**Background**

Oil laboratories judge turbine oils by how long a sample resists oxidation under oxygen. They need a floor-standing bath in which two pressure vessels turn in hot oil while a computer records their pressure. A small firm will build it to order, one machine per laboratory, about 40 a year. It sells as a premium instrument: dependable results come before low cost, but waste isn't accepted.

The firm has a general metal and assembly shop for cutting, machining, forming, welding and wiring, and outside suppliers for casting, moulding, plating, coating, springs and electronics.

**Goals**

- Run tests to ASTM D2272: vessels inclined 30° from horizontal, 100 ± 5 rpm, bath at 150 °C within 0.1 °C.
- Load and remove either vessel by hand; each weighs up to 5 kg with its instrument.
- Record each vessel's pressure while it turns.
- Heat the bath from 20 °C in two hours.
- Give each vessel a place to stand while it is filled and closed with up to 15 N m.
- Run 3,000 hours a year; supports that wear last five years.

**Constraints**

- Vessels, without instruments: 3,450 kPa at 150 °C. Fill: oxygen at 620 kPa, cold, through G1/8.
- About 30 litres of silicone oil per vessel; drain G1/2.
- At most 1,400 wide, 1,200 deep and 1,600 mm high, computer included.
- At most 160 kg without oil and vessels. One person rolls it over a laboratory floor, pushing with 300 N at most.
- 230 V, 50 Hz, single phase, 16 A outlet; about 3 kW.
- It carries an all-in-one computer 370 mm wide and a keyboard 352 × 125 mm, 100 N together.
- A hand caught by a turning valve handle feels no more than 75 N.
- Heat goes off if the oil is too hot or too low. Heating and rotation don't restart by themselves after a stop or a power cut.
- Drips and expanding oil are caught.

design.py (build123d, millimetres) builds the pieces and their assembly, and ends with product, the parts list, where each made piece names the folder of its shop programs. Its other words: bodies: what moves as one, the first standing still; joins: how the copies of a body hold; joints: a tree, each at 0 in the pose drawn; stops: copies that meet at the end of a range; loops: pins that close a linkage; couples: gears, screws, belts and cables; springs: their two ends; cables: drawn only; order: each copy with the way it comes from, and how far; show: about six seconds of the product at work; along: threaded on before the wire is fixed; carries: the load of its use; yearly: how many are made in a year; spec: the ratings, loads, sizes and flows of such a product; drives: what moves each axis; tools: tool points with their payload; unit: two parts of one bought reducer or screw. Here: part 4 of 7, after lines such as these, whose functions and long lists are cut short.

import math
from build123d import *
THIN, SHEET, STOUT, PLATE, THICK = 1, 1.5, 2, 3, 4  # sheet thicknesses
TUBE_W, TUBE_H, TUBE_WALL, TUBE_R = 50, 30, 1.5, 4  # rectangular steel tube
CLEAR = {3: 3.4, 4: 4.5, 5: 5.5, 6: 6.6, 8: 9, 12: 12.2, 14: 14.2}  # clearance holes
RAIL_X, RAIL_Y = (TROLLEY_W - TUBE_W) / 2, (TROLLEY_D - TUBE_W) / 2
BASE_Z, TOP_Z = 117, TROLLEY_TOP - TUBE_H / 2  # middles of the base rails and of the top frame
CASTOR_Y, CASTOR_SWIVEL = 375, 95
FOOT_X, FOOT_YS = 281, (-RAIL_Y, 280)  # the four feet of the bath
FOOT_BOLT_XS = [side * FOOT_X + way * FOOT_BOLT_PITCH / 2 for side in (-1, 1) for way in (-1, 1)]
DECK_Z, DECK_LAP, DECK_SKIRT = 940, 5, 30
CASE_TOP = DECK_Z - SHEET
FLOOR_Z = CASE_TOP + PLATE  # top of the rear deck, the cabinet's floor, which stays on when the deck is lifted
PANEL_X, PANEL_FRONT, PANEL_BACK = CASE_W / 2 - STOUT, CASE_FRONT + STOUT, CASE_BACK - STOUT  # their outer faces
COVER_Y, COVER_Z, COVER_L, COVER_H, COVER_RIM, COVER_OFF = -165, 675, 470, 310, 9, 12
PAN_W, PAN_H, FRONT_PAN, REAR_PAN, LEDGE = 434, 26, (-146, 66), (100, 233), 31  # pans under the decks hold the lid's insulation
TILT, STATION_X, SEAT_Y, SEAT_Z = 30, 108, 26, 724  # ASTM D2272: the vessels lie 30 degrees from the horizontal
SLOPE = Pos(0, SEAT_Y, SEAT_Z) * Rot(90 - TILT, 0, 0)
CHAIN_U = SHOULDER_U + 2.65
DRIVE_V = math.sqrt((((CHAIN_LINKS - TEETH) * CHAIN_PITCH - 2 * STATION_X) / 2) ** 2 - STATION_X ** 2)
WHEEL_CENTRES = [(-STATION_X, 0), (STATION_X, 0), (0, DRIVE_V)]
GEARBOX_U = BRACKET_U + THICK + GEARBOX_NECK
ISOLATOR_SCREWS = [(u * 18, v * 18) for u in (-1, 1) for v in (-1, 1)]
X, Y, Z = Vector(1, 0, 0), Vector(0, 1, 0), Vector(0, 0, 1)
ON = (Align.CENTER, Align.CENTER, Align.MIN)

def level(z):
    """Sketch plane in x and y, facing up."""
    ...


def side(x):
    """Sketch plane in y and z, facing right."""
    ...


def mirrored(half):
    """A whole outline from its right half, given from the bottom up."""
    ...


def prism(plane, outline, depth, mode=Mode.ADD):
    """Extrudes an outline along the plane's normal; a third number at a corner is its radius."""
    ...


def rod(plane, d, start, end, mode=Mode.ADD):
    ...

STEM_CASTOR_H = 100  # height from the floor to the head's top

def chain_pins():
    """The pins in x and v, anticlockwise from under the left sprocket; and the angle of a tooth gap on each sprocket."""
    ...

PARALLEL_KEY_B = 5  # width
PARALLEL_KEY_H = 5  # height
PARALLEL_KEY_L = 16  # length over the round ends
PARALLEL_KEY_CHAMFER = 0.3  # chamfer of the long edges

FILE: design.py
def make_parallel_key_key():
    with BuildPart() as key:
        with BuildSketch():
            SlotOverall(PARALLEL_KEY_L, PARALLEL_KEY_B)
        extrude(amount=PARALLEL_KEY_H)
        chamfer(key.faces().sort_by(Axis.Z)[0].edges() + key.faces().sort_by(Axis.Z)[-1].edges(), PARALLEL_KEY_CHAMFER)
    return key.part


# ---------------------------------------------------------------- Spring pin 4 x 30
SPRING_PIN_D = 4  # nominal diameter: that of the drilled hole
SPRING_PIN_L = 30  # length
SPRING_PIN_WALL = 0.8  # wall thickness
SPRING_PIN_CHAMFER = 0.75  # length of the tapered ends
SPRING_PIN_SLOT = 0.48  # slot width, fitted


def make_spring_pin_pin():
    with BuildPart() as pin:
        with Locations((0, 0, -SPRING_PIN_L / 2)):
            Cylinder(SPRING_PIN_D / 2, SPRING_PIN_L)
            chamfer(pin.edges().filter_by(GeomType.CIRCLE), SPRING_PIN_CHAMFER, 0.5 * SPRING_PIN_WALL)
            Cylinder(SPRING_PIN_D / 2 - SPRING_PIN_WALL, SPRING_PIN_L, mode=Mode.SUBTRACT)
        with Locations((0, -SPRING_PIN_D / 2, -SPRING_PIN_L / 2)):
            Box(SPRING_PIN_SLOT, SPRING_PIN_D, SPRING_PIN_L, mode=Mode.SUBTRACT)
    return pin.part


# ---------------------------------------------------------------- Circlip for a 12 mm shaft
EXTERNAL_CIRCLIP_T = 1  # ring thickness
EXTERNAL_CIRCLIP_LUG = 3.3  # height of the lugs, across the ring
EXTERNAL_CIRCLIP_B = 1.8  # ring's width opposite the gap
EXTERNAL_CIRCLIP_HOLE = 1.7  # plier holes
EXTERNAL_CIRCLIP_WIDE = 3.4  # width of a lug, along the ring
EXTERNAL_CIRCLIP_GROOVE = 11.5  # groove diameter
EXTERNAL_CIRCLIP_GAP = 3.3  # gap between the lugs, fitted


def make_external_circlip_ring():
    inner = EXTERNAL_CIRCLIP_GROOVE / 2  # it sits on the groove's floor
    across = EXTERNAL_CIRCLIP_GAP / 2 + EXTERNAL_CIRCLIP_WIDE / 2  # from the middle to a plier hole
    with BuildPart() as ring:
        with BuildSketch() as flat:
            with Locations((0, 0.2 * EXTERNAL_CIRCLIP_B)):
                Circle(inner + 0.8 * EXTERNAL_CIRCLIP_B)  # off centre: the ring thins towards its lugs
            with Locations((-across, -0.6 * inner), (across, -0.6 * inner)):
                Rectangle(EXTERNAL_CIRCLIP_WIDE, inner + EXTERNAL_CIRCLIP_LUG, align=(Align.CENTER, Align.MAX))
            Circle(inner + EXTERNAL_CIRCLIP_LUG, mode=Mode.INTERSECT)
            Circle(inner, mode=Mode.SUBTRACT)
            Rectangle(EXTERNAL_CIRCLIP_GAP, inner + 2 * EXTERNAL_CIRCLIP_LUG, align=(Align.CENTER, Align.MAX), mode=Mode.SUBTRACT)
            fillet(flat.vertices(), 0.15 * EXTERNAL_CIRCLIP_B)
            down = math.sqrt((inner + EXTERNAL_CIRCLIP_LUG - EXTERNAL_CIRCLIP_HOLE) ** 2 - across**2)
            with Locations((-across, -down), (across, -down)):
                Circle(EXTERNAL_CIRCLIP_HOLE / 2, mode=Mode.SUBTRACT)  # for the pliers
        extrude(amount=EXTERNAL_CIRCLIP_T)
    return ring.part


# ---------------------------------------------------------------- Ball valve G1/2
BALL_VALVE_D = 20.955  # thread, major diameter
BALL_VALVE_BORE = 15  # bore
BALL_VALVE_L = 55  # length, end to end
BALL_VALVE_DEEP = 13  # depth of the female thread
BALL_VALVE_AF = 26  # hexagon, across flats
BALL_VALVE_BALL = 21.0  # ball diameter
BALL_VALVE_STEM = 8  # stem diameter
BALL_VALVE_H = 44  # from the pipe's axis to the handle's top
BALL_VALVE_REACH = 92  # from the stem's axis to the lever's end


def make_ball_valve_body():
    with BuildPart() as body:
        with Locations(Rotation(0, 90, 0)):
            Cylinder(BALL_VALVE_BALL / 2 + 2.5, BALL_VALVE_L - 2 * BALL_VALVE_DEEP - 1)
        chamfer(body.edges().filter_by(GeomType.CIRCLE), 1.5)
        for side in (-1, 1):
            with BuildSketch(Plane.YZ.offset(side * BALL_VALVE_L / 2)):
                RegularPolygon(BALL_VALVE_AF / 2, 6, major_radius=False)
            extrude(amount=-side * (BALL_VALVE_DEEP + 1))
        Cylinder(BALL_VALVE_STEM / 2 + 3.5, 0.66 * BALL_VALVE_H, align=(Align.CENTER, Align.CENTER, Align.MIN))  # the stem's neck
        with Locations(Rotation(0, 90, 0)):
            Cylinder(BALL_VALVE_BORE / 2, BALL_VALVE_L, mode=Mode.SUBTRACT)
        with Locations(*[Location((side * (BALL_VALVE_L - BALL_VALVE_DEEP) / 2, 0, 0), (0, 90, 0)) for side in (-1, 1)]):
            Cylinder(BALL_VALVE_D / 2, BALL_VALVE_DEEP, mode=Mode.SUBTRACT)
        Sphere(BALL_VALVE_BALL / 2 + 0.15, mode=Mode.SUBTRACT)
        Cylinder(BALL_VALVE_STEM / 2 + 0.1, BALL_VALVE_H, align=(Align.CENTER, Align.CENTER, Align.MIN), mode=Mode.SUBTRACT)
    return body.part


def make_ball_valve_handle():
    low, thick, wide = 0.66 * BALL_VALVE_H + 0.3, 0.05 * BALL_VALVE_H + 0.5, 1.6 * BALL_VALVE_STEM + 3
    with BuildPart() as handle:
        Sphere(BALL_VALVE_BALL / 2)
        Cylinder(BALL_VALVE_STEM / 2, low + 2 * thick + 2, align=(Align.CENTER, Align.CENTER, Align.MIN))
        with Locations(Rotation(0, 90, 0)):
            Cylinder(BALL_VALVE_BORE / 2, BALL_VALVE_L, mode=Mode.SUBTRACT)
        with BuildSketch(Plane.XZ):  # the lever from the side: a cranked strip
            with BuildLine():
                lever = Polyline((-wide / 2, low + thick / 2), (wide * 0.7, low + thick / 2), (wide * 0.7 + 0.3 * BALL_VALVE_H, BALL_VALVE_H - thick), (BALL_VALVE_REACH - 1, BALL_VALVE_H - thick))
            trace(lever, thick)
        extrude(amount=wide / 2, both=True)
        with BuildSketch(Plane.YZ.offset(wide * 0.7 + 0.36 * BALL_VALVE_H)):  # the plastic sleeve
            with Locations((0, BALL_VALVE_H - thick)):
                RectangleRounded(wide + 3, 2 * thick, 0.9 * thick)
        extrude(amount=BALL_VALVE_REACH - wide * 0.7 - 0.36 * BALL_VALVE_H)
        with BuildSketch(Plane.XY.offset(low + thick)):  # the nut
            RegularPolygon(0.8 * BALL_VALVE_STEM, 6, major_radius=False)
        extrude(amount=0.55 * BALL_VALVE_STEM)
    return handle.part


# ---------------------------------------------------------------- Temperature controller 48 x 48
TEMPERATURE_CONTROLLER_W = 48  # width of the front
TEMPERATURE_CONTROLLER_H = 48  # height of the front
TEMPERATURE_CONTROLLER_FRONT = 11  # how far the front stands over the panel
TEMPERATURE_CONTROLLER_BODY_W = 44.4  # width of the body
TEMPERATURE_CONTROLLER_BODY_H = 44.4  # height of the body
TEMPERATURE_CONTROLLER_DEPTH = 84  # body behind the panel's front, without the terminals
TEMPERATURE_CONTROLLER_PANEL = 2
TEMPERATURE_CONTROLLER_ROWS = 6  # screw terminals in a column, of two
TEMPERATURE_CONTROLLER_PITCH = 6.2  # terminal to terminal


def make_temperature_controller_case():
    key = 0.15 * min(TEMPERATURE_CONTROLLER_W, TEMPERATURE_CONTROLLER_H)
    with BuildPart() as case:
        with Locations((0, 0, TEMPERATURE_CONTROLLER_FRONT / 2)):
            Box(TEMPERATURE_CONTROLLER_W, TEMPERATURE_CONTROLLER_H, TEMPERATURE_CONTROLLER_FRONT)
        chamfer(case.edges().group_by(Axis.Z)[-1], 1.5)
        with Locations((0, 0.13 * TEMPERATURE_CONTROLLER_H, TEMPERATURE_CONTROLLER_FRONT)):
            Box(0.86 * TEMPERATURE_CONTROLLER_W, 0.64 * TEMPERATURE_CONTROLLER_H, 1.2, mode=Mode.SUBTRACT)  # window
        with Locations((0, -0.35 * TEMPERATURE_CONTROLLER_H, TEMPERATURE_CONTROLLER_FRONT)):
            with GridLocations(0.21 * TEMPERATURE_CONTROLLER_W, 0, 4, 1):
                Box(1.1 * key, 0.7 * key, 1.2)  # keys: set, shift, down, up
        with Locations((0, 0, -TEMPERATURE_CONTROLLER_DEPTH / 2)):
            Box(TEMPERATURE_CONTROLLER_BODY_W, TEMPERATURE_CONTROLLER_BODY_H, TEMPERATURE_CONTROLLER_DEPTH)
        for way in (-1, 1):
            with Locations((way * (TEMPERATURE_CONTROLLER_BODY_W / 2 - 5), 0, -TEMPERATURE_CONTROLLER_DEPTH)):
                Box(10, TEMPERATURE_CONTROLLER_ROWS * TEMPERATURE_CONTROLLER_PITCH, 10, mode=Mode.SUBTRACT)
                with GridLocations(0, TEMPERATURE_CONTROLLER_PITCH, 1, TEMPERATURE_CONTROLLER_ROWS + 1):
                    Box(10, 0.9, 10)  # ribs between the terminals
        with Locations((0, 0, -TEMPERATURE_CONTROLLER_DEPTH - 5)):
            Box(TEMPERATURE_CONTROLLER_BODY_W, TEMPERATURE_CONTROLLER_BODY_H, 10, mode=Mode.SUBTRACT)
        h, catch = TEMPERATURE_CONTROLLER_BODY_H / 2, -TEMPERATURE_CONTROLLER_PANEL - 28
        prism(side(-5), mirrored([(h, catch - 4), (h + 0.45, catch)]), 10)  # barbs for the clamp's tongues
    return case.part

def make_temperature_controller_clamp():
    with BuildPart() as clamp:
        with Locations((0, 0, -TEMPERATURE_CONTROLLER_PANEL - 5)):
            Box(TEMPERATURE_CONTROLLER_BODY_W + 3.4, TEMPERATURE_CONTROLLER_BODY_H + 3.4, 10)
        with Locations((0, 0, -TEMPERATURE_CONTROLLER_PANEL - 19)):
            Box(0.5 * TEMPERATURE_CONTROLLER_BODY_W, TEMPERATURE_CONTROLLER_BODY_H + 2.8, 18)  # tongues that catch on the body
        with Locations((0, 0, -TEMPERATURE_CONTROLLER_PANEL - 15)):
            Box(TEMPERATURE_CONTROLLER_BODY_W + 0.2, TEMPERATURE_CONTROLLER_BODY_H + 0.2, 40, mode=Mode.SUBTRACT)
    return clamp.part


def make_temperature_controller_terminals():
    with BuildPart() as terminals:
        with Locations((0, 0, -TEMPERATURE_CONTROLLER_DEPTH + 4.5)):
            with GridLocations(TEMPERATURE_CONTROLLER_BODY_W - 9, TEMPERATURE_CONTROLLER_PITCH, 2, TEMPERATURE_CONTROLLER_ROWS):
                Box(7, TEMPERATURE_CONTROLLER_PITCH - 1.2, 1)
        with Locations((0, 0, -TEMPERATURE_CONTROLLER_DEPTH + 3)):
            with GridLocations(TEMPERATURE_CONTROLLER_BODY_W - 9, TEMPERATURE_CONTROLLER_PITCH, 2, TEMPERATURE_CONTROLLER_ROWS):
                Cylinder(2.5, 2)
        with Locations((0, 0, -TEMPERATURE_CONTROLLER_DEPTH + 2)):
            with GridLocations(TEMPERATURE_CONTROLLER_BODY_W - 9, TEMPERATURE_CONTROLLER_PITCH, 2, TEMPERATURE_CONTROLLER_ROWS):
                Box(5, 0.8, 1.6, mode=Mode.SUBTRACT)
    return terminals.part


# ---------------------------------------------------------------- Emergency stop button
EMERGENCY_STOP_D = 22  # threaded body in the hole
EMERGENCY_STOP_COLLAR = 29.5  # collar diameter
EMERGENCY_STOP_COLLAR_H = 11  # collar height
EMERGENCY_STOP_HEAD = 40  # mushroom head diameter
EMERGENCY_STOP_HEAD_H = 19  # head height
EMERGENCY_STOP_RISE = 39  # head's top above the panel, without a key
EMERGENCY_STOP_TRAVEL = 5  # travel to the latch
EMERGENCY_STOP_KEY_D = 0  # lock barrel in the head, 0 for twist release
EMERGENCY_STOP_PANEL = 2
EMERGENCY_STOP_MAX_PANEL = 5  # thickest panel
EMERGENCY_STOP_NUT = 29  # fixing ring diameter
EMERGENCY_STOP_NUT_H = 6  # fixing ring height
EMERGENCY_STOP_DEEP = 47  # depth behind the panel's front, without solder tabs
EMERGENCY_STOP_BLOCK_W = 10  # width of one contact block
EMERGENCY_STOP_BLOCK_L = 38  # length of the contact blocks
EMERGENCY_STOP_BLOCKS = 2  # contact blocks side by side
EMERGENCY_STOP_SCREW = 5.5  # head of a terminal screw, turned from behind (0: solder tabs)
EMERGENCY_STOP_TERM_W = 0  # solder tab's width (0: screw terminals)
EMERGENCY_STOP_TERM_T = 0  # solder tab's thickness
EMERGENCY_STOP_TERM_L = 0  # solder tab's length


def make_emergency_stop_body():
    with BuildPart() as body:
        Cylinder(EMERGENCY_STOP_COLLAR / 2, EMERGENCY_STOP_COLLAR_H, align=(Align.CENTER, Align.CENTER, Align.MIN))
        fillet(body.edges().group_by(Axis.Z)[-1], 1.2)
        Cylinder(EMERGENCY_STOP_D / 2, EMERGENCY_STOP_MAX_PANEL + EMERGENCY_STOP_NUT_H + 2, rotation=(180, 0, 0), align=(Align.CENTER, Align.CENTER, Align.MIN))
        with Locations((0, 0, EMERGENCY_STOP_COLLAR_H)):
            Cylinder(0.41 * EMERGENCY_STOP_D + 0.15, 2 * EMERGENCY_STOP_TRAVEL + 2, mode=Mode.SUBTRACT)  # the head's stem slides here
    return body.part


def make_emergency_stop_head():
    with BuildPart() as head:
        with Locations((0, 0, EMERGENCY_STOP_RISE - EMERGENCY_STOP_HEAD_H / 2)):
            Cylinder(EMERGENCY_STOP_HEAD / 2, EMERGENCY_STOP_HEAD_H)
        fillet(head.edges().group_by(Axis.Z)[-1], 0.5 * EMERGENCY_STOP_HEAD_H)
        fillet(head.edges().group_by(Axis.Z)[0], 1.5)
        with Locations((0, 0, EMERGENCY_STOP_COLLAR_H - 0.8)):
            Cylinder(0.41 * EMERGENCY_STOP_D, EMERGENCY_STOP_RISE - EMERGENCY_STOP_COLLAR_H - 2, align=(Align.CENTER, Align.CENTER, Align.MIN))
        if EMERGENCY_STOP_KEY_D:
            with Locations((0, 0, EMERGENCY_STOP_RISE - 1)):
                Cylinder(EMERGENCY_STOP_KEY_D / 2, 5, align=(Align.CENTER, Align.CENTER, Align.MIN))
            with Locations((0, 0, EMERGENCY_STOP_RISE + 4)):
                Box(2, 0.55 * EMERGENCY_STOP_KEY_D, 6, mode=Mode.SUBTRACT)  # keyway
        else:
            with BuildSketch(Plane.XY.offset(EMERGENCY_STOP_RISE)):  # arrows that show the way to turn
                for a in (0, 120, 240):
                    SlotArc(CenterArc((0, 0), 0.19 * EMERGENCY_STOP_HEAD, a, 60), 0.035 * EMERGENCY_STOP_HEAD)
                    with Locations(Location((0.19 * EMERGENCY_STOP_HEAD * math.cos(math.radians(a)), 0.19 * EMERGENCY_STOP_HEAD * math.sin(math.radians(a)), 0), (0, 0, a + 30))):
                        RegularPolygon(0.07 * EMERGENCY_STOP_HEAD, 3)
            extrude(amount=-0.7, mode=Mode.SUBTRACT)
    return head.part


def make_emergency_stop_nut():
    with BuildPart() as nut:
        with Locations((0, 0, -EMERGENCY_STOP_PANEL - EMERGENCY_STOP_NUT_H / 2)):
            Cylinder(EMERGENCY_STOP_NUT / 2, EMERGENCY_STOP_NUT_H)
            with PolarLocations(EMERGENCY_STOP_NUT / 2, 12):
                Cylinder(0.05 * EMERGENCY_STOP_NUT, EMERGENCY_STOP_NUT_H, mode=Mode.SUBTRACT)
            Cylinder(EMERGENCY_STOP_D / 2, EMERGENCY_STOP_NUT_H, mode=Mode.SUBTRACT)
    return nut.part


def make_emergency_stop_contacts():
    top = -EMERGENCY_STOP_MAX_PANEL - EMERGENCY_STOP_NUT_H - 2
    with BuildPart() as contacts:
        with Locations((0, 0, top - 3)):
            Box(EMERGENCY_STOP_COLLAR, EMERGENCY_STOP_COLLAR, 6)  # coupling on the body's end
        fillet(contacts.edges().filter_by(Axis.Z), 2)
        with Locations((0, 0, (top - 6 - EMERGENCY_STOP_DEEP) / 2)):
            with GridLocations(EMERGENCY_STOP_BLOCK_W, 0, EMERGENCY_STOP_BLOCKS, 1):
                Box(EMERGENCY_STOP_BLOCK_W - 0.3, EMERGENCY_STOP_BLOCK_L, EMERGENCY_STOP_DEEP + top - 6)
        if EMERGENCY_STOP_SCREW:
            with GridLocations(EMERGENCY_STOP_BLOCK_W, EMERGENCY_STOP_BLOCK_L, EMERGENCY_STOP_BLOCKS, 2):
                with Locations((0, 0, 8 - EMERGENCY_STOP_DEEP)):
                    Box(4.5, 12, 4.5, mode=Mode.SUBTRACT)  # the wire goes in at the block's end
            with GridLocations(EMERGENCY_STOP_BLOCK_W, EMERGENCY_STOP_BLOCK_L - 10, EMERGENCY_STOP_BLOCKS, 2):
                with Locations((0, 0, -EMERGENCY_STOP_DEEP)):
                    Cylinder(EMERGENCY_STOP_SCREW / 2 + 0.5, 6, mode=Mode.SUBTRACT)
                with Locations((0, 0, 2.2 - EMERGENCY_STOP_DEEP)):
                    Cylinder(EMERGENCY_STOP_SCREW / 2, 2.4)  # terminal screw, sunk
                with Locations((0, 0, 1 - EMERGENCY_STOP_DEEP)):
                    Box(EMERGENCY_STOP_SCREW, 1, 1.6, mode=Mode.SUBTRACT)
        else:
            with Locations((0, 0, -EMERGENCY_STOP_DEEP - EMERGENCY_STOP_TERM_L / 2)):
                with GridLocations(EMERGENCY_STOP_BLOCK_W, EMERGENCY_STOP_BLOCK_L - 1.6 * EMERGENCY_STOP_TERM_W, EMERGENCY_STOP_BLOCKS, 2):
                    Box(EMERGENCY_STOP_TERM_W, EMERGENCY_STOP_TERM_T, EMERGENCY_STOP_TERM_L)
    return contacts.part


# ---------------------------------------------------------------- Lit rocker switch
LIT_ROCKER_SWITCH_L = 32  # rim length, in front of the panel
LIT_ROCKER_SWITCH_W = 25  # rim width
LIT_ROCKER_SWITCH_RIM = 2.2  # rim thickness
LIT_ROCKER_SWITCH_CUT_L = 30.2  # cut-out length
LIT_ROCKER_SWITCH_CUT_W = 22.2  # cut-out width
LIT_ROCKER_SWITCH_PANEL_MIN = 0.8  # thinnest panel
LIT_ROCKER_SWITCH_PANEL_MAX = 3  # thickest panel
LIT_ROCKER_SWITCH_DEPTH = 17  # body depth behind the panel's front, without the tabs
LIT_ROCKER_SWITCH_TILT = 8  # tilt of the rocker to either side
LIT_ROCKER_SWITCH_TAB_W = 6.3  # width of the push-on tabs
LIT_ROCKER_SWITCH_TAB_L = 9  # length of the tabs
LIT_ROCKER_SWITCH_TABS = [[0, -5.5], [0, 5.5], [10, -5.5], [10, 5.5]]  # tabs' places, x and y


def make_lit_rocker_switch_housing():
    with BuildPart() as housing:
        with Locations((0, 0, LIT_ROCKER_SWITCH_RIM / 2)):
            Box(LIT_ROCKER_SWITCH_L, LIT_ROCKER_SWITCH_W, LIT_ROCKER_SWITCH_RIM)
        fillet(housing.edges().filter_by(Axis.Z), 1)
        chamfer(housing.faces().sort_by(Axis.Z)[-1].edges(), 0.5)
        with Locations((0, 0, -LIT_ROCKER_SWITCH_DEPTH / 2)):
            Box(LIT_ROCKER_SWITCH_CUT_L - 0.3, LIT_ROCKER_SWITCH_CUT_W - 0.3, LIT_ROCKER_SWITCH_DEPTH)
        with BuildSketch(Plane.XZ):  # snap wedges at both ends; their slopes take every panel thickness
            end = LIT_ROCKER_SWITCH_CUT_L / 2
            Polygon((end - 0.2, -LIT_ROCKER_SWITCH_PANEL_MIN), (end + 0.1, -LIT_ROCKER_SWITCH_PANEL_MIN), (end + 0.6, -LIT_ROCKER_SWITCH_PANEL_MAX), (end - 0.2, -LIT_ROCKER_SWITCH_DEPTH * 0.65), align=None)
            mirror(about=Plane.YZ)
        extrude(amount=LIT_ROCKER_SWITCH_CUT_W * 0.22, both=True)
        with Locations((0, 0, -2.5 - LIT_ROCKER_SWITCH_L / 10)):  # well for the rocker
            Box(LIT_ROCKER_SWITCH_CUT_L - 2.3, LIT_ROCKER_SWITCH_CUT_W - 1.7, LIT_ROCKER_SWITCH_L, align=(Align.CENTER, Align.CENTER, Align.MIN), mode=Mode.SUBTRACT)
        with Locations(Location((0, 0, LIT_ROCKER_SWITCH_RIM / 2), (90, 0, 0))):
            Cylinder(0.65, LIT_ROCKER_SWITCH_CUT_W - 0.8, mode=Mode.SUBTRACT)  # the rocker's pivots snap in here
        with Locations(*[(x, y, -LIT_ROCKER_SWITCH_DEPTH - LIT_ROCKER_SWITCH_TAB_L / 2) for x, y in LIT_ROCKER_SWITCH_TABS]):
            Box(0.8, LIT_ROCKER_SWITCH_TAB_W, LIT_ROCKER_SWITCH_TAB_L)
        with Locations(*[Location((x, y, -LIT_ROCKER_SWITCH_DEPTH - LIT_ROCKER_SWITCH_TAB_L * 0.6), (0, 90, 0)) for x, y in LIT_ROCKER_SWITCH_TABS]):
            Cylinder(LIT_ROCKER_SWITCH_TAB_W / 7, 2, mode=Mode.SUBTRACT)
    return housing.part


def make_lit_rocker_switch_rocker():
    r, slope = LIT_ROCKER_SWITCH_CUT_L / 2 - 1.3, math.tan(math.radians(LIT_ROCKER_SWITCH_TILT))
    top = LIT_ROCKER_SWITCH_RIM / 2 + 0.3  # height of the V's bottom above the pivot
    with BuildPart() as level:
        with BuildSketch(Plane.XZ):
            Circle(r)
            Polygon((0, top), (r, top + r * slope), (r, -2), (-r, -2), (-r, top + r * slope), align=None, mode=Mode.INTERSECT)
        extrude(amount=LIT_ROCKER_SWITCH_CUT_W / 2 - 1, both=True)
        with Locations(Location((0, 0, 0), (90, 0, 0))):
            Cylinder(0.6, LIT_ROCKER_SWITCH_CUT_W - 0.9)
        with BuildSketch(Plane(Location((0.55 * r, 0, top + 0.55 * r * slope), (0, -LIT_ROCKER_SWITCH_TILT, 0)))):
            Rectangle(r * 0.4, 0.6)  # I: on
        extrude(amount=-0.2, mode=Mode.SUBTRACT)
        with BuildSketch(Plane(Location((-0.55 * r, 0, top + 0.55 * r * slope), (0, LIT_ROCKER_SWITCH_TILT, 0)))):
            Circle(r * 0.2)  # O: off
            Circle(r * 0.2 - 0.5, mode=Mode.SUBTRACT)
        extrude(amount=-0.2, mode=Mode.SUBTRACT)
    with BuildPart() as rocker:
        with Locations(Location((0, 0, LIT_ROCKER_SWITCH_RIM / 2), (0, -LIT_ROCKER_SWITCH_TILT, 0))):
            add(level.part)
    return rocker.part


# ---------------------------------------------------------------- Isolator
ROTARY_CAM_SWITCH_A = 48  # front plate, square
ROTARY_CAM_SWITCH_PLATE = 5  # front plate thickness
ROTARY_CAM_SWITCH_SCREW = 4  # fixing screw
ROTARY_CAM_SWITCH_CENTRE = 10  # panel hole for the shaft
ROTARY_CAM_SWITCH_PANEL = SHEET
ROTARY_CAM_SWITCH_B = 43  # switch body, square
ROTARY_CAM_SWITCH_BASE = 18  # depth of the indexing part behind the panel
ROTARY_CAM_SWITCH_STAGE = 9.6  # depth of one contact stage
ROTARY_CAM_SWITCH_STAGES = 1  # stages, two contacts each
ROTARY_CAM_SWITCH_GRIP = 34  # knob's grip length
ROTARY_CAM_SWITCH_KNOB_D = 29  # knob's disc
ROTARY_CAM_SWITCH_KNOB_H = 20  # knob height above the plate
ROTARY_CAM_SWITCH_ANGLES = [0, 60]  # knob angles of the positions, clockwise from the top


def make_rotary_cam_switch_plate():
    with BuildPart() as plate:
        with Locations((0, 0, ROTARY_CAM_SWITCH_PLATE / 2)):
            Box(ROTARY_CAM_SWITCH_A, ROTARY_CAM_SWITCH_A, ROTARY_CAM_SWITCH_PLATE)
        fillet(plate.edges().filter_by(Axis.Z), 3)
        fillet(plate.edges().group_by(Axis.Z)[-1], 1)
        with Locations((0, 0, ROTARY_CAM_SWITCH_PLATE)):
            Cylinder(ROTARY_CAM_SWITCH_KNOB_D / 2 + 0.5, 3, mode=Mode.SUBTRACT)  # the knob's seat
            for a in ROTARY_CAM_SWITCH_ANGLES:  # a mark for each position
                with Locations(Location((0, 0, 0), (0, 0, -a))):
                    with Locations((0, ROTARY_CAM_SWITCH_KNOB_D / 2 + 2.8, 0)):
                        Box(1, 3, 0.8, mode=Mode.SUBTRACT)
        Cylinder(ROTARY_CAM_SWITCH_CENTRE / 2 - 1, 4 * ROTARY_CAM_SWITCH_PLATE, mode=Mode.SUBTRACT)
        with Locations(*ISOLATOR_SCREWS):
            Cylinder(CLEAR[4] / 2, 4 * ROTARY_CAM_SWITCH_PLATE, mode=Mode.SUBTRACT)
            with Locations((0, 0, ROTARY_CAM_SWITCH_PLATE)):
                Cylinder(ROTARY_CAM_SWITCH_SCREW + 0.1, 5, mode=Mode.SUBTRACT)
    return plate.part


def make_rotary_cam_switch_body():
    with BuildPart() as body:
        with Locations((0, 0, -ROTARY_CAM_SWITCH_PANEL - ROTARY_CAM_SWITCH_BASE / 2)):
            Box(ROTARY_CAM_SWITCH_B, ROTARY_CAM_SWITCH_B, ROTARY_CAM_SWITCH_BASE)
        fillet(body.edges().filter_by(Axis.Z), 4)
        for k in range(ROTARY_CAM_SWITCH_STAGES):
            z = -ROTARY_CAM_SWITCH_PANEL - ROTARY_CAM_SWITCH_BASE - k * ROTARY_CAM_SWITCH_STAGE
            with BuildSketch(Plane.XY.offset(z)):
                RectangleRounded(ROTARY_CAM_SWITCH_B - 3, ROTARY_CAM_SWITCH_B - 3, 2)
            extrude(amount=-0.6)
            with BuildSketch(Plane.XY.offset(z - 0.6)):
                RectangleRounded(ROTARY_CAM_SWITCH_B, ROTARY_CAM_SWITCH_B - 3, 2)
            extrude(amount=0.6 - ROTARY_CAM_SWITCH_STAGE)
            with Locations(*[(x * ROTARY_CAM_SWITCH_B / 2, y * ROTARY_CAM_SWITCH_B / 4, z - ROTARY_CAM_SWITCH_STAGE / 2) for x in (-1, 1) for y in (-1, 1)]):
                Box(9, 0.2 * ROTARY_CAM_SWITCH_B, ROTARY_CAM_SWITCH_STAGE - 2.6, mode=Mode.SUBTRACT)  # room for the wires
                Cylinder(ROTARY_CAM_SWITCH_STAGE / 2 - 1.8, 9, rotation=(0, 90, 0))  # terminal screws
        with BuildSketch(Plane.XY.offset(-ROTARY_CAM_SWITCH_PANEL - ROTARY_CAM_SWITCH_BASE - ROTARY_CAM_SWITCH_STAGES * ROTARY_CAM_SWITCH_STAGE)):
            RectangleRounded(ROTARY_CAM_SWITCH_B - 6, ROTARY_CAM_SWITCH_B - 6, 3)
        extrude(amount=-2)
        with Locations((0, 0, -ROTARY_CAM_SWITCH_PANEL)):
            Cylinder(ROTARY_CAM_SWITCH_CENTRE / 2 - 2, 2 * ROTARY_CAM_SWITCH_PLATE + 1, mode=Mode.SUBTRACT)  # the shaft's socket
            with Locations(*ISOLATOR_SCREWS):
                Cylinder(ROTARY_CAM_SWITCH_SCREW / 2, 24, mode=Mode.SUBTRACT)  # threads for the fixing screws, 12 deep
    return body.part


def make_rotary_cam_switch_knob():
    with BuildPart() as knob:
        with Locations((0, 0, ROTARY_CAM_SWITCH_PLATE + 1)):
            Cylinder(ROTARY_CAM_SWITCH_KNOB_D / 2, 4.6)
        with BuildSketch(Plane.XY.offset(ROTARY_CAM_SWITCH_PLATE + 3)):
            SlotOverall(ROTARY_CAM_SWITCH_GRIP, 0.27 * ROTARY_CAM_SWITCH_KNOB_D, rotation=90)
        extrude(amount=ROTARY_CAM_SWITCH_KNOB_H - 3, taper=3)
        fillet(knob.edges().group_by(Axis.Z)[-1], 1)
        with Locations((0, 0.3 * ROTARY_CAM_SWITCH_GRIP, ROTARY_CAM_SWITCH_PLATE + ROTARY_CAM_SWITCH_KNOB_H)):
            Box(1.2, 0.3 * ROTARY_CAM_SWITCH_GRIP, 0.8, mode=Mode.SUBTRACT)  # pointer line
        with Locations((0, 0, -ROTARY_CAM_SWITCH_PANEL / 2)):
            Cylinder(ROTARY_CAM_SWITCH_CENTRE / 2 - 2.1, 2 * ROTARY_CAM_SWITCH_PLATE + ROTARY_CAM_SWITCH_PANEL)  # shaft into the switch
    return knob.part


# ---------------------------------------------------------------- Solid state relay
SOLID_STATE_RELAY_L = 60  # length
SOLID_STATE_RELAY_W = 45  # width
SOLID_STATE_RELAY_H = 23  # height
SOLID_STATE_RELAY_BASE = 3  # metal base's thickness
SOLID_STATE_RELAY_PITCH = 47.6  # between the two mounting holes
SOLID_STATE_RELAY_HOLE = 4.5  # mounting hole, and slot at the other end
SOLID_STATE_RELAY_TY = 12.7  # terminals, from the middle line
SOLID_STATE_RELAY_M1 = 4  # mains terminal screws, M
SOLID_STATE_RELAY_M2 = 3  # control terminal screws, M


def make_solid_state_relay_base():
    with BuildPart() as base:
        with Locations((0, 0, SOLID_STATE_RELAY_BASE / 2)):
            Box(SOLID_STATE_RELAY_L, SOLID_STATE_RELAY_W, SOLID_STATE_RELAY_BASE)
        fillet(base.edges().filter_by(Axis.Z), 2)
        with Locations((-SOLID_STATE_RELAY_PITCH / 2, 0, SOLID_STATE_RELAY_BASE), (SOLID_STATE_RELAY_PITCH / 2, 0, SOLID_STATE_RELAY_BASE)):
            Hole(SOLID_STATE_RELAY_HOLE / 2)
        with Locations((SOLID_STATE_RELAY_PITCH / 2 + 10, 0, SOLID_STATE_RELAY_BASE / 2)):
            Box(20, SOLID_STATE_RELAY_HOLE, SOLID_STATE_RELAY_BASE, mode=Mode.SUBTRACT)
    return base.part


def make_solid_state_relay_body():
    tall = SOLID_STATE_RELAY_H - SOLID_STATE_RELAY_BASE
    seat = SOLID_STATE_RELAY_BASE + 0.55 * tall  # the terminals' level
    with BuildPart() as body:
        with Locations((0, 0, SOLID_STATE_RELAY_BASE + tall / 2)):
            Box(SOLID_STATE_RELAY_L - 1, SOLID_STATE_RELAY_W - 1, tall)
        fillet(body.edges().filter_by(Axis.Z), 2)
        fillet(body.faces().sort_by(Axis.Z)[-1].edges(), 0.8)
        for end in (-1, 1):
            with Locations((end * SOLID_STATE_RELAY_PITCH / 2, 0, SOLID_STATE_RELAY_BASE + tall / 2)):  # room for the mounting screw's head
                Cylinder(SOLID_STATE_RELAY_HOLE + 0.5, tall, mode=Mode.SUBTRACT)
            with Locations((end * (SOLID_STATE_RELAY_PITCH / 2 + 10), 0, SOLID_STATE_RELAY_BASE + tall / 2)):
                Box(20, 2 * SOLID_STATE_RELAY_HOLE + 1, tall, mode=Mode.SUBTRACT)
            with Locations(*[(end * (SOLID_STATE_RELAY_PITCH / 2 + 3), side * SOLID_STATE_RELAY_TY, seat + 10) for side in (-1, 1)]):
                Box(17, 11, 20, mode=Mode.SUBTRACT)
        with Locations((8, 0, SOLID_STATE_RELAY_H)):
            Cylinder(1.5, 2, mode=Mode.SUBTRACT)
    return body.part


def make_solid_state_relay_terminals():
    seat = SOLID_STATE_RELAY_BASE + 0.55 * (SOLID_STATE_RELAY_H - SOLID_STATE_RELAY_BASE)
    with BuildPart() as terminals:
        for end, size in ((-1, SOLID_STATE_RELAY_M1), (1, SOLID_STATE_RELAY_M2)):
            for side in (-1, 1):
                with Locations((end * (SOLID_STATE_RELAY_PITCH / 2 + 0.5), side * SOLID_STATE_RELAY_TY, seat + 0.5)):
                    Box(10, 9, 1)
                with Locations((end * (SOLID_STATE_RELAY_PITCH / 2 + 0.5), side * SOLID_STATE_RELAY_TY, seat + 1 + 0.35 * size)):
                    Cylinder(size, 0.7 * size)
                with Locations((end * (SOLID_STATE_RELAY_PITCH / 2 + 0.5), side * SOLID_STATE_RELAY_TY, seat + 1 + 0.7 * size)):
                    Box(0.3 * size, 1.3 * size, 0.6 * size, mode=Mode.SUBTRACT)
                    Box(1.3 * size, 0.3 * size, 0.6 * size, mode=Mode.SUBTRACT)
    return terminals.part


def make_solid_state_relay_lamp():
    with BuildPart() as lamp:
        with Locations((8, 0, SOLID_STATE_RELAY_H - 0.5)):
            Cylinder(1.5, 1)
    return lamp.part


# ---------------------------------------------------------------- Power supply 24 V
POWER_SUPPLY_ENCLOSED_L = 78  # length
POWER_SUPPLY_ENCLOSED_W = 51  # width
POWER_SUPPLY_ENCLOSED_H = 28  # height
POWER_SUPPLY_ENCLOSED_HOLES = [[-27.5, 0], [27.5, 0]]  # threaded holes in the base, x and y
POWER_SUPPLY_ENCLOSED_THREAD = 3  # their thread
POWER_SUPPLY_ENCLOSED_SCREW_IN = 2  # how deep a screw may enter the base
POWER_SUPPLY_ENCLOSED_ENDS = 5  # screw terminals
POWER_SUPPLY_ENCLOSED_PITCH = 7.62  # terminals, centre to centre
POWER_SUPPLY_ENCLOSED_STEP = 14  # length of the terminals' end
POWER_SUPPLY_ENCLOSED_VENTS = [6, 4]  # ventilation holes along and across
POWER_SUPPLY_ENCLOSED_VENT_X = -7.0  # middle of the ventilation holes
POWER_SUPPLY_ENCLOSED_FAN = []  # fan diameter; none if it cools by itself


def make_power_supply_enclosed_supply():
    edge = POWER_SUPPLY_ENCLOSED_L / 2 - POWER_SUPPLY_ENCLOSED_STEP  # the cover ends here, the terminals begin
    side = -POWER_SUPPLY_ENCLOSED_W / 2 + 3 + POWER_SUPPLY_ENCLOSED_ENDS * POWER_SUPPLY_ENCLOSED_PITCH / 2  # middle of the terminals
    low = Align.CENTER, Align.CENTER, Align.MIN
    with BuildPart() as supply:
        with Locations((-POWER_SUPPLY_ENCLOSED_STEP / 2, 0, 0)):
            Box(POWER_SUPPLY_ENCLOSED_L - POWER_SUPPLY_ENCLOSED_STEP, POWER_SUPPLY_ENCLOSED_W, POWER_SUPPLY_ENCLOSED_H, align=low)
        Box(POWER_SUPPLY_ENCLOSED_L, POWER_SUPPLY_ENCLOSED_W, 1.5, align=low)
        with Locations((edge + POWER_SUPPLY_ENCLOSED_STEP / 2 - 1, side, 0)):
            Box(POWER_SUPPLY_ENCLOSED_STEP - 2, POWER_SUPPLY_ENCLOSED_ENDS * POWER_SUPPLY_ENCLOSED_PITCH + 1.5, POWER_SUPPLY_ENCLOSED_H - 13, align=low)
        with Locations(*[(edge + POWER_SUPPLY_ENCLOSED_STEP / 2 - 1, side + (k - POWER_SUPPLY_ENCLOSED_ENDS / 2) * POWER_SUPPLY_ENCLOSED_PITCH, 0) for k in range(POWER_SUPPLY_ENCLOSED_ENDS + 1)]):
            Box(POWER_SUPPLY_ENCLOSED_STEP - 2, 1.5, POWER_SUPPLY_ENCLOSED_H - 5, align=low)
        with Locations(*[(edge + POWER_SUPPLY_ENCLOSED_STEP / 2, side + (k + 0.5 - POWER_SUPPLY_ENCLOSED_ENDS / 2) * POWER_SUPPLY_ENCLOSED_PITCH, POWER_SUPPLY_ENCLOSED_H - 13) for k in range(POWER_SUPPLY_ENCLOSED_ENDS)]):
            Cylinder(POWER_SUPPLY_ENCLOSED_PITCH * 0.35, 2.5, align=low)  # terminal screws
        with Locations(*[(edge + POWER_SUPPLY_ENCLOSED_STEP / 2, side + (k + 0.5 - POWER_SUPPLY_ENCLOSED_ENDS / 2) * POWER_SUPPLY_ENCLOSED_PITCH, POWER_SUPPLY_ENCLOSED_H - 10.5) for k in range(POWER_SUPPLY_ENCLOSED_ENDS)]):
            Box(POWER_SUPPLY_ENCLOSED_PITCH * 0.6, 1, 1.6, mode=Mode.SUBTRACT)
        with Locations(Location((edge, POWER_SUPPLY_ENCLOSED_W / 2 - 5, POWER_SUPPLY_ENCLOSED_H / 2), (0, 90, 0))):
            Cylinder(2.5, 4, align=low)  # trims the output voltage
        with Locations((POWER_SUPPLY_ENCLOSED_VENT_X, 0, POWER_SUPPLY_ENCLOSED_H)):
            with GridLocations(8, 8, *POWER_SUPPLY_ENCLOSED_VENTS):
                Cylinder(2.5, 2, mode=Mode.SUBTRACT)
        for fan in POWER_SUPPLY_ENCLOSED_FAN:
            with BuildSketch(Plane.XY.offset(POWER_SUPPLY_ENCLOSED_H)):
                with Locations((-POWER_SUPPLY_ENCLOSED_L / 2 + fan / 2 + 8, 0)):
                    for r in (1, 0.78, 0.56):
                        Circle(r * fan / 2)
                        Circle(r * fan / 2 - 4, mode=Mode.SUBTRACT)
                    Rectangle(fan, 3, mode=Mode.SUBTRACT)
                    Rectangle(3, fan, mode=Mode.SUBTRACT)
            extrude(amount=-1, mode=Mode.SUBTRACT)
        with Locations(*[(x, y, 0) for x, y in POWER_SUPPLY_ENCLOSED_HOLES]):
            Cylinder(POWER_SUPPLY_ENCLOSED_THREAD / 2, POWER_SUPPLY_ENCLOSED_SCREW_IN, align=low, mode=Mode.SUBTRACT)
    return supply.part


def make_power_supply_enclosed_terminal_cover():
    edge = POWER_SUPPLY_ENCLOSED_L / 2 - POWER_SUPPLY_ENCLOSED_STEP
    with BuildPart() as cover:
        with Locations((edge + 0.3, -POWER_SUPPLY_ENCLOSED_W / 2 + 3 + POWER_SUPPLY_ENCLOSED_ENDS * POWER_SUPPLY_ENCLOSED_PITCH / 2, POWER_SUPPLY_ENCLOSED_H - 0.5)):
            Box(POWER_SUPPLY_ENCLOSED_STEP - 0.3, POWER_SUPPLY_ENCLOSED_ENDS * POWER_SUPPLY_ENCLOSED_PITCH + 1.5, 1.2, align=(Align.MIN, Align.CENTER, Align.MAX))
        with Locations((POWER_SUPPLY_ENCLOSED_L / 2, -POWER_SUPPLY_ENCLOSED_W / 2 + 3 + POWER_SUPPLY_ENCLOSED_ENDS * POWER_SUPPLY_ENCLOSED_PITCH / 2, POWER_SUPPLY_ENCLOSED_H - 0.5)):
            Box(1.2, POWER_SUPPLY_ENCLOSED_ENDS * POWER_SUPPLY_ENCLOSED_PITCH + 1.5, 7, align=(Align.MAX, Align.CENTER, Align.MAX))
    return cover.part


# ---------------------------------------------------------------- Cabinet fan
FAN_MAINS_S = 120  # side of the square frame
FAN_MAINS_T = 38  # depth of the frame
FAN_MAINS_P = 105  # pitch of the four screw holes
FAN_MAINS_HOLE = 4.3  # screw hole
FAN_MAINS_FL = 5  # thickness of each of the two flanges
FAN_MAINS_BORE = 115  # air duct's inner diameter
FAN_MAINS_HUB = 64  # rotor hub's diameter
FAN_MAINS_BLADES = 5  # blades
FAN_MAINS_ARMS = 3  # struts that hold the motor
FAN_MAINS_ARM = 5  # depth of the struts
FAN_MAINS_WIRE = 1.7  # lead's outer diameter


def make_fan_mains_frame():
    with BuildPart() as frame:
        with BuildSketch(Plane.XY, Plane.XY.offset(FAN_MAINS_T - FAN_MAINS_FL)):
            RectangleRounded(FAN_MAINS_S, FAN_MAINS_S, (FAN_MAINS_S - FAN_MAINS_P) * 0.42)
        extrude(amount=FAN_MAINS_FL)
        with Locations((0, 0, FAN_MAINS_T / 2)):
            Cylinder(FAN_MAINS_S / 2 - 0.2, FAN_MAINS_T)
            Cylinder(FAN_MAINS_BORE / 2, FAN_MAINS_T, mode=Mode.SUBTRACT)
        with Locations((0, 0, FAN_MAINS_ARM / 2)):
            Cylinder(FAN_MAINS_HUB / 2, FAN_MAINS_ARM)  # motor's base, with the circuit board inside
        reach = (FAN_MAINS_BORE + 1 - FAN_MAINS_HUB) / 2 + 1
        for k in range(FAN_MAINS_ARMS):
            with Locations(Location((0, 0, 0), (0, 0, 360 / FAN_MAINS_ARMS * k - 90)) * Location((FAN_MAINS_HUB / 2 - 1 + reach / 2, 0, FAN_MAINS_ARM / 2))):
                Box(reach, 2 * FAN_MAINS_WIRE + 1.4, FAN_MAINS_ARM)
        with Locations(*[(x, y, FAN_MAINS_T / 2) for x in (-FAN_MAINS_P / 2, FAN_MAINS_P / 2) for y in (-FAN_MAINS_P / 2, FAN_MAINS_P / 2)]):
            Cylinder(FAN_MAINS_HOLE / 2, FAN_MAINS_T, mode=Mode.SUBTRACT)
        with Locations((0, -FAN_MAINS_HUB / 2 + 1 - FAN_MAINS_S / 2, FAN_MAINS_WIRE / 2)):
            Box(2 * FAN_MAINS_WIRE + 0.1, FAN_MAINS_S, FAN_MAINS_WIRE + 0.1, mode=Mode.SUBTRACT)  # the leads' channel, out through the flange
    return frame.part


def make_fan_mains_rotor():
    low, high = FAN_MAINS_ARM + 0.4, FAN_MAINS_T - 0.5
    tall, tip = high - low - 0.8, FAN_MAINS_BORE / 2 - 0.012 * FAN_MAINS_S - 0.1
    with BuildPart() as blade:
        for r, lean in ((FAN_MAINS_HUB / 2 - 0.6, 48), (tip + 2, 28)):
            c, s = math.cos(math.radians(lean)), math.sin(math.radians(lean))
            half = tall / s / 2 * 0.94
            with BuildSketch(Plane((r, 0, (low + high) / 2), (0, c, s), (1, 0, 0))):
                with BuildLine():
                    ThreePointArc((-half, 0), (0, half * 0.14 + 0.5 + FAN_MAINS_S / 150), (half, 0))
                    ThreePointArc((half, 0), (0, half * 0.14), (-half, 0))
                make_face()
        loft()
        with Locations((0, 0, (low + high) / 2)):
            Cylinder(tip, high - low, mode=Mode.INTERSECT)
    with BuildPart() as rotor:
        with Locations((0, 0, (low + high) / 2)):
            Cylinder(FAN_MAINS_HUB / 2, high - low)
        fillet(rotor.edges().group_by(Axis.Z)[-1], FAN_MAINS_HUB * 0.04)
        for k in range(FAN_MAINS_BLADES):
            add(blade.part.rotate(Axis.Z, 360 / FAN_MAINS_BLADES * k))
    return rotor.part


def make_fan_mains_leads():
    start, end = -FAN_MAINS_HUB / 2 + 0.9, -FAN_MAINS_S / 2 - 12
    with BuildPart() as leads:
        with Locations(*[Location((x, (start + end) / 2, FAN_MAINS_WIRE / 2), (90, 0, 0)) for x in (-FAN_MAINS_WIRE / 2, FAN_MAINS_WIRE / 2)]):
            Cylinder(FAN_MAINS_WIRE / 2 - 0.02, start - end)
    return leads.part


# ---------------------------------------------------------------- Socket GX16
CIRCULAR_GX_RING = 4  # pins on the circle
CIRCULAR_GX_PC = 7.6  # pins' circle
CIRCULAR_GX_PIND = 1.5  # pin diameter
CIRCULAR_GX_THREAD = 16  # thread, pitch 1 mm
CIRCULAR_GX_FRONT = 11.5  # from the panel's back to the front end
CIRCULAR_GX_FLANGE = 19  # flange diameter
CIRCULAR_GX_FT = 2.5  # flange thickness
CIRCULAR_GX_REAR = 16  # diameter behind the flange
CIRCULAR_GX_BACK = 7.5  # from the panel's back to the insert's end
CIRCULAR_GX_CUP = 4.5  # length of the solder cups
CIRCULAR_GX_L = 23.5  # length overall
CIRCULAR_GX_INSIDE = 13.2  # bore for the plug
CIRCULAR_GX_NUT = 18  # nut across flats
CIRCULAR_GX_NUTT = 2  # nut thickness


def make_circular_gx_shell():
    with BuildPart() as shell:
        with BuildSketch(Plane.XY.offset(-CIRCULAR_GX_BACK)):
            Circle(CIRCULAR_GX_REAR / 2)
        extrude(amount=CIRCULAR_GX_BACK)
        with BuildSketch(Plane.XY.offset(-CIRCULAR_GX_FT)):
            Circle(CIRCULAR_GX_FLANGE / 2)
        extrude(amount=CIRCULAR_GX_FT)
        with BuildSketch():
            Circle(CIRCULAR_GX_THREAD / 2)
        extrude(amount=CIRCULAR_GX_FRONT)
        chamfer(shell.faces().sort_by(Axis.Z)[-1].edges(), 0.4)
        rod(Plane.XY, CIRCULAR_GX_INSIDE, 1, CIRCULAR_GX_FRONT, Mode.SUBTRACT)
        with Locations((0, CIRCULAR_GX_INSIDE / 2, 1)):  # the slot for the plug's key
            Box(2.2, 1.2, CIRCULAR_GX_FRONT, align=ON, mode=Mode.SUBTRACT)
        with BuildSketch(Plane.XY.offset(-CIRCULAR_GX_BACK - CIRCULAR_GX_CUP)):  # pins with solder cups
            with PolarLocations(CIRCULAR_GX_PC / 2, CIRCULAR_GX_RING, start_angle=90 + 180 / CIRCULAR_GX_RING):
                Circle(CIRCULAR_GX_PIND / 2)
        extrude(amount=CIRCULAR_GX_L - 2)
    return shell.part


def make_circular_gx_nut():
    with BuildPart() as nut:
        with BuildSketch(Plane.XY.offset(2)):
            RegularPolygon(CIRCULAR_GX_NUT / 2, 6, major_radius=False)
            Circle(CIRCULAR_GX_THREAD / 2 + 0.04, mode=Mode.SUBTRACT)
        extrude(amount=CIRCULAR_GX_NUTT)
    return nut.part


# ---------------------------------------------------------------- Plug GX16
CIRCULAR_GX_PLUG_RING = 4  # contacts on the circle
CIRCULAR_GX_PLUG_PC = 7.6  # contacts' circle
CIRCULAR_GX_PLUG_PIND = 1.5  # pin diameter of the socket
CIRCULAR_GX_PLUG_THREAD = 16  # ring thread, pitch 1 mm
CIRCULAR_GX_PLUG_RINGD = 19  # ring diameter
CIRCULAR_GX_PLUG_RINGZ = 3.5  # from the front end to the ring
CIRCULAR_GX_PLUG_STOP = 10.5  # from the front end to the socket's end, plugged in
CIRCULAR_GX_PLUG_SLEEVE = 12.9  # diameter that enters the socket
CIRCULAR_GX_PLUG_BODY = 17  # body diameter
CIRCULAR_GX_PLUG_L = 39  # length without cable
CIRCULAR_GX_PLUG_CABLE = 7  # thickest cable


def make_circular_gx_plug_body():
    back = CIRCULAR_GX_PLUG_STOP + 3.7
    with BuildPart() as body:
        Cylinder(CIRCULAR_GX_PLUG_SLEEVE / 2, back, align=(Align.CENTER, Align.CENTER, Align.MIN))
        with Locations((0, 0, CIRCULAR_GX_PLUG_STOP + 0.2)):  # keeps the ring on
            Cylinder(CIRCULAR_GX_PLUG_SLEEVE / 2 + 0.7, 1.3, align=(Align.CENTER, Align.CENTER, Align.MIN))
        with Locations((0, CIRCULAR_GX_PLUG_SLEEVE / 2 - 0.2, 0)):  # the key
            Box(1.8, 0.9, CIRCULAR_GX_PLUG_STOP, align=(Align.CENTER, Align.CENTER, Align.MIN))
        with BuildSketch(Plane.XZ):
            Polygon((0, back), (CIRCULAR_GX_PLUG_BODY / 2, back), (CIRCULAR_GX_PLUG_BODY / 2, CIRCULAR_GX_PLUG_L - 11), (CIRCULAR_GX_PLUG_CABLE / 2 + 2, CIRCULAR_GX_PLUG_L - 8), (CIRCULAR_GX_PLUG_CABLE / 2 + 2, CIRCULAR_GX_PLUG_L), (0, CIRCULAR_GX_PLUG_L), align=None)
        revolve(axis=Axis.Z)
        with Locations((0, 0, CIRCULAR_GX_PLUG_L - 3.5)):  # the cable clamp: two ears, drawn together by two screws
            Box(CIRCULAR_GX_PLUG_BODY, 5, 5)
            Box(CIRCULAR_GX_PLUG_BODY + 1, 1.2, 8, mode=Mode.SUBTRACT)
        with Locations(*[Location((s * (CIRCULAR_GX_PLUG_BODY / 2 - 1.6), -2.5, CIRCULAR_GX_PLUG_L - 3.5), (90, 0, 0)) for s in (-1, 1)]):
            Cylinder(1.5, 1.2, align=(Align.CENTER, Align.CENTER, Align.MIN))
        with Locations(*[(s * (CIRCULAR_GX_PLUG_BODY / 2 - 1.6), -3.7, CIRCULAR_GX_PLUG_L - 3.5) for s in (-1, 1)]):
            Box(3, 1.2, 0.6, mode=Mode.SUBTRACT)
        Cylinder(CIRCULAR_GX_PLUG_CABLE / 2, 3 * CIRCULAR_GX_PLUG_L, mode=Mode.SUBTRACT)
        Cylinder(CIRCULAR_GX_PLUG_SLEEVE / 2 - 0.7, back, align=(Align.CENTER, Align.CENTER, Align.MIN), mode=Mode.SUBTRACT)
    return body.part


def make_circular_gx_plug_ring():
    with BuildPart() as ring:
        with BuildSketch(Plane.XY.offset(CIRCULAR_GX_PLUG_RINGZ)):
            Circle(CIRCULAR_GX_PLUG_RINGD / 2)
            with PolarLocations(CIRCULAR_GX_PLUG_RINGD / 2, 30):  # the grip
                Rectangle(0.7, 0.8, mode=Mode.SUBTRACT)
        extrude(amount=CIRCULAR_GX_PLUG_STOP + 3.6 - CIRCULAR_GX_PLUG_RINGZ)
        Cylinder(CIRCULAR_GX_PLUG_THREAD / 2 + 0.04, CIRCULAR_GX_PLUG_STOP + 1.6, align=(Align.CENTER, Align.CENTER, Align.MIN), mode=Mode.SUBTRACT)
        Cylinder(CIRCULAR_GX_PLUG_SLEEVE / 2 + 0.1, 3 * CIRCULAR_GX_PLUG_L, mode=Mode.SUBTRACT)
    return ring.part


def make_circular_gx_plug_insert():
    with BuildPart() as insert:
        with BuildSketch(Plane.XY.offset(0.4)):
            Circle(CIRCULAR_GX_PLUG_SLEEVE / 2 - 0.73)
            with PolarLocations(CIRCULAR_GX_PLUG_PC / 2, CIRCULAR_GX_PLUG_RING, start_angle=90 + 180 / CIRCULAR_GX_PLUG_RING):
                Circle(CIRCULAR_GX_PLUG_PIND / 2 + 0.38, mode=Mode.SUBTRACT)
        extrude(amount=CIRCULAR_GX_PLUG_STOP + 2)
    return insert.part


def make_circular_gx_plug_contacts():
    with BuildPart() as contacts:
        for size, mode, depth in ((CIRCULAR_GX_PLUG_PIND / 2 + 0.35, Mode.ADD, CIRCULAR_GX_PLUG_STOP + 2), (CIRCULAR_GX_PLUG_PIND / 2 + 0.03, Mode.SUBTRACT, CIRCULAR_GX_PLUG_STOP)):
            with BuildSketch(Plane.XY.offset(0.6)):
                with PolarLocations(CIRCULAR_GX_PLUG_PC / 2, CIRCULAR_GX_PLUG_RING, start_angle=90 + 180 / CIRCULAR_GX_PLUG_RING):
                    Circle(size)
            extrude(amount=depth, mode=mode)
    return contacts.part


# ---------------------------------------------------------------- Ring terminal M6
RING_TERMINAL_HOLE = 6.4  # hole in the ring
RING_TERMINAL_B = 11  # ring's outer diameter
RING_TERMINAL_T = 0.8  # ring thickness
RING_TERMINAL_F = 9  # from the stud's axis to the sleeve
RING_TERMINAL_H = 10.5  # sleeve length
RING_TERMINAL_BARREL = 4.0  # barrel's outer diameter; its bore is BARREL - 2 T
RING_TERMINAL_BARRELL = 4.8  # barrel length
RING_TERMINAL_SLEEVE = 4.9  # sleeve diameter before crimping


def make_ring_terminal_terminal():
    with BuildPart() as terminal:
        with BuildSketch():
            Circle(RING_TERMINAL_B / 2)
            with Locations((RING_TERMINAL_F / 2 - 0.1, 0)):
                Rectangle(RING_TERMINAL_F - 0.2, 0.85 * RING_TERMINAL_BARREL)  # the neck, which runs into the barrel
            Circle(RING_TERMINAL_HOLE / 2, mode=Mode.SUBTRACT)
        extrude(amount=RING_TERMINAL_T)
        with BuildSketch(Plane.YZ.offset(RING_TERMINAL_F - 0.8)):
            with Locations((0, RING_TERMINAL_BARREL / 2)):
                Circle(RING_TERMINAL_BARREL / 2)
                Circle(RING_TERMINAL_BARREL / 2 - RING_TERMINAL_T, mode=Mode.SUBTRACT)
        extrude(amount=RING_TERMINAL_BARRELL)
    return terminal.part


def make_ring_terminal_sleeve():
    with BuildPart() as sleeve:
        with BuildSketch(Plane.YZ.offset(RING_TERMINAL_F)):
            with Locations((0, RING_TERMINAL_BARREL / 2)):
                Circle(RING_TERMINAL_SLEEVE / 2)
                Circle(RING_TERMINAL_BARREL / 2 + 0.03, mode=Mode.SUBTRACT)
        extrude(amount=RING_TERMINAL_H)
        fillet(sleeve.edges().filter_by(GeomType.CIRCLE).group_by(Axis.X)[-1].sort_by(SortBy.RADIUS)[-1], 0.2)
    return sleeve.part


# ================================================================ Where the copies lie
def at(point, way=Z, x=None):
    """A place whose z axis points along `way`."""
    return Plane(Vector(point), x_dir=x, z_dir=way).location


def on(plane, centres, flip=False):
    """Places on a sketch plane, facing along its normal or against it."""
    return [plane.location * Pos(*c) * Rot(180 * flip, 0, 0) for c in centres]


def within(places, *inner):
    return [place * spot for place in places for spot in inner]


def copies(piece, places):
    return [place * piece for place in places]


WAYS = (-1, 1)
DECK, UNDER_DECK, FLOOR, PAN_FLOOR = level(DECK_Z), level(CASE_TOP), level(FLOOR_Z), level(CASE_TOP - PAN_H)
CASTOR_BOSSES = [Pos(u * RAIL_X, v * CASTOR_Y, BASE_Z - TUBE_H / 2) for u in WAYS for v in WAYS]
CASTORS = [Pos(u * RAIL_X, v * CASTOR_Y, STEM_CASTOR_H) * Rot(0, 0, CASTOR_SWIVEL) for u in WAYS for v in WAYS]

FOOT_BOLTS = [(x, y) for y in FOOT_YS for x in FOOT_BOLT_XS]
COVERS = [at((way * (PANEL_X - SHEET + COVER_OFF + THIN), COVER_Y, COVER_Z), way * X, Y) for way in WAYS]
STATIONS = [SLOPE * Pos(x, 0, 0) for x in (-STATION_X, STATION_X)]
SHAFTS = [SLOPE * Pos(*centre) * Rot(0, 0, gap) for centre, gap in zip(WHEEL_CENTRES, chain_pins()[1])]  # both spindles and the gearbox
SPINDLES = SHAFTS[:2]
SPROCKETS = within(SHAFTS, Pos(0, 0, CHAIN_U))
GEARBOX = SLOPE * Pos(0, DRIVE_V, GEARBOX_U)
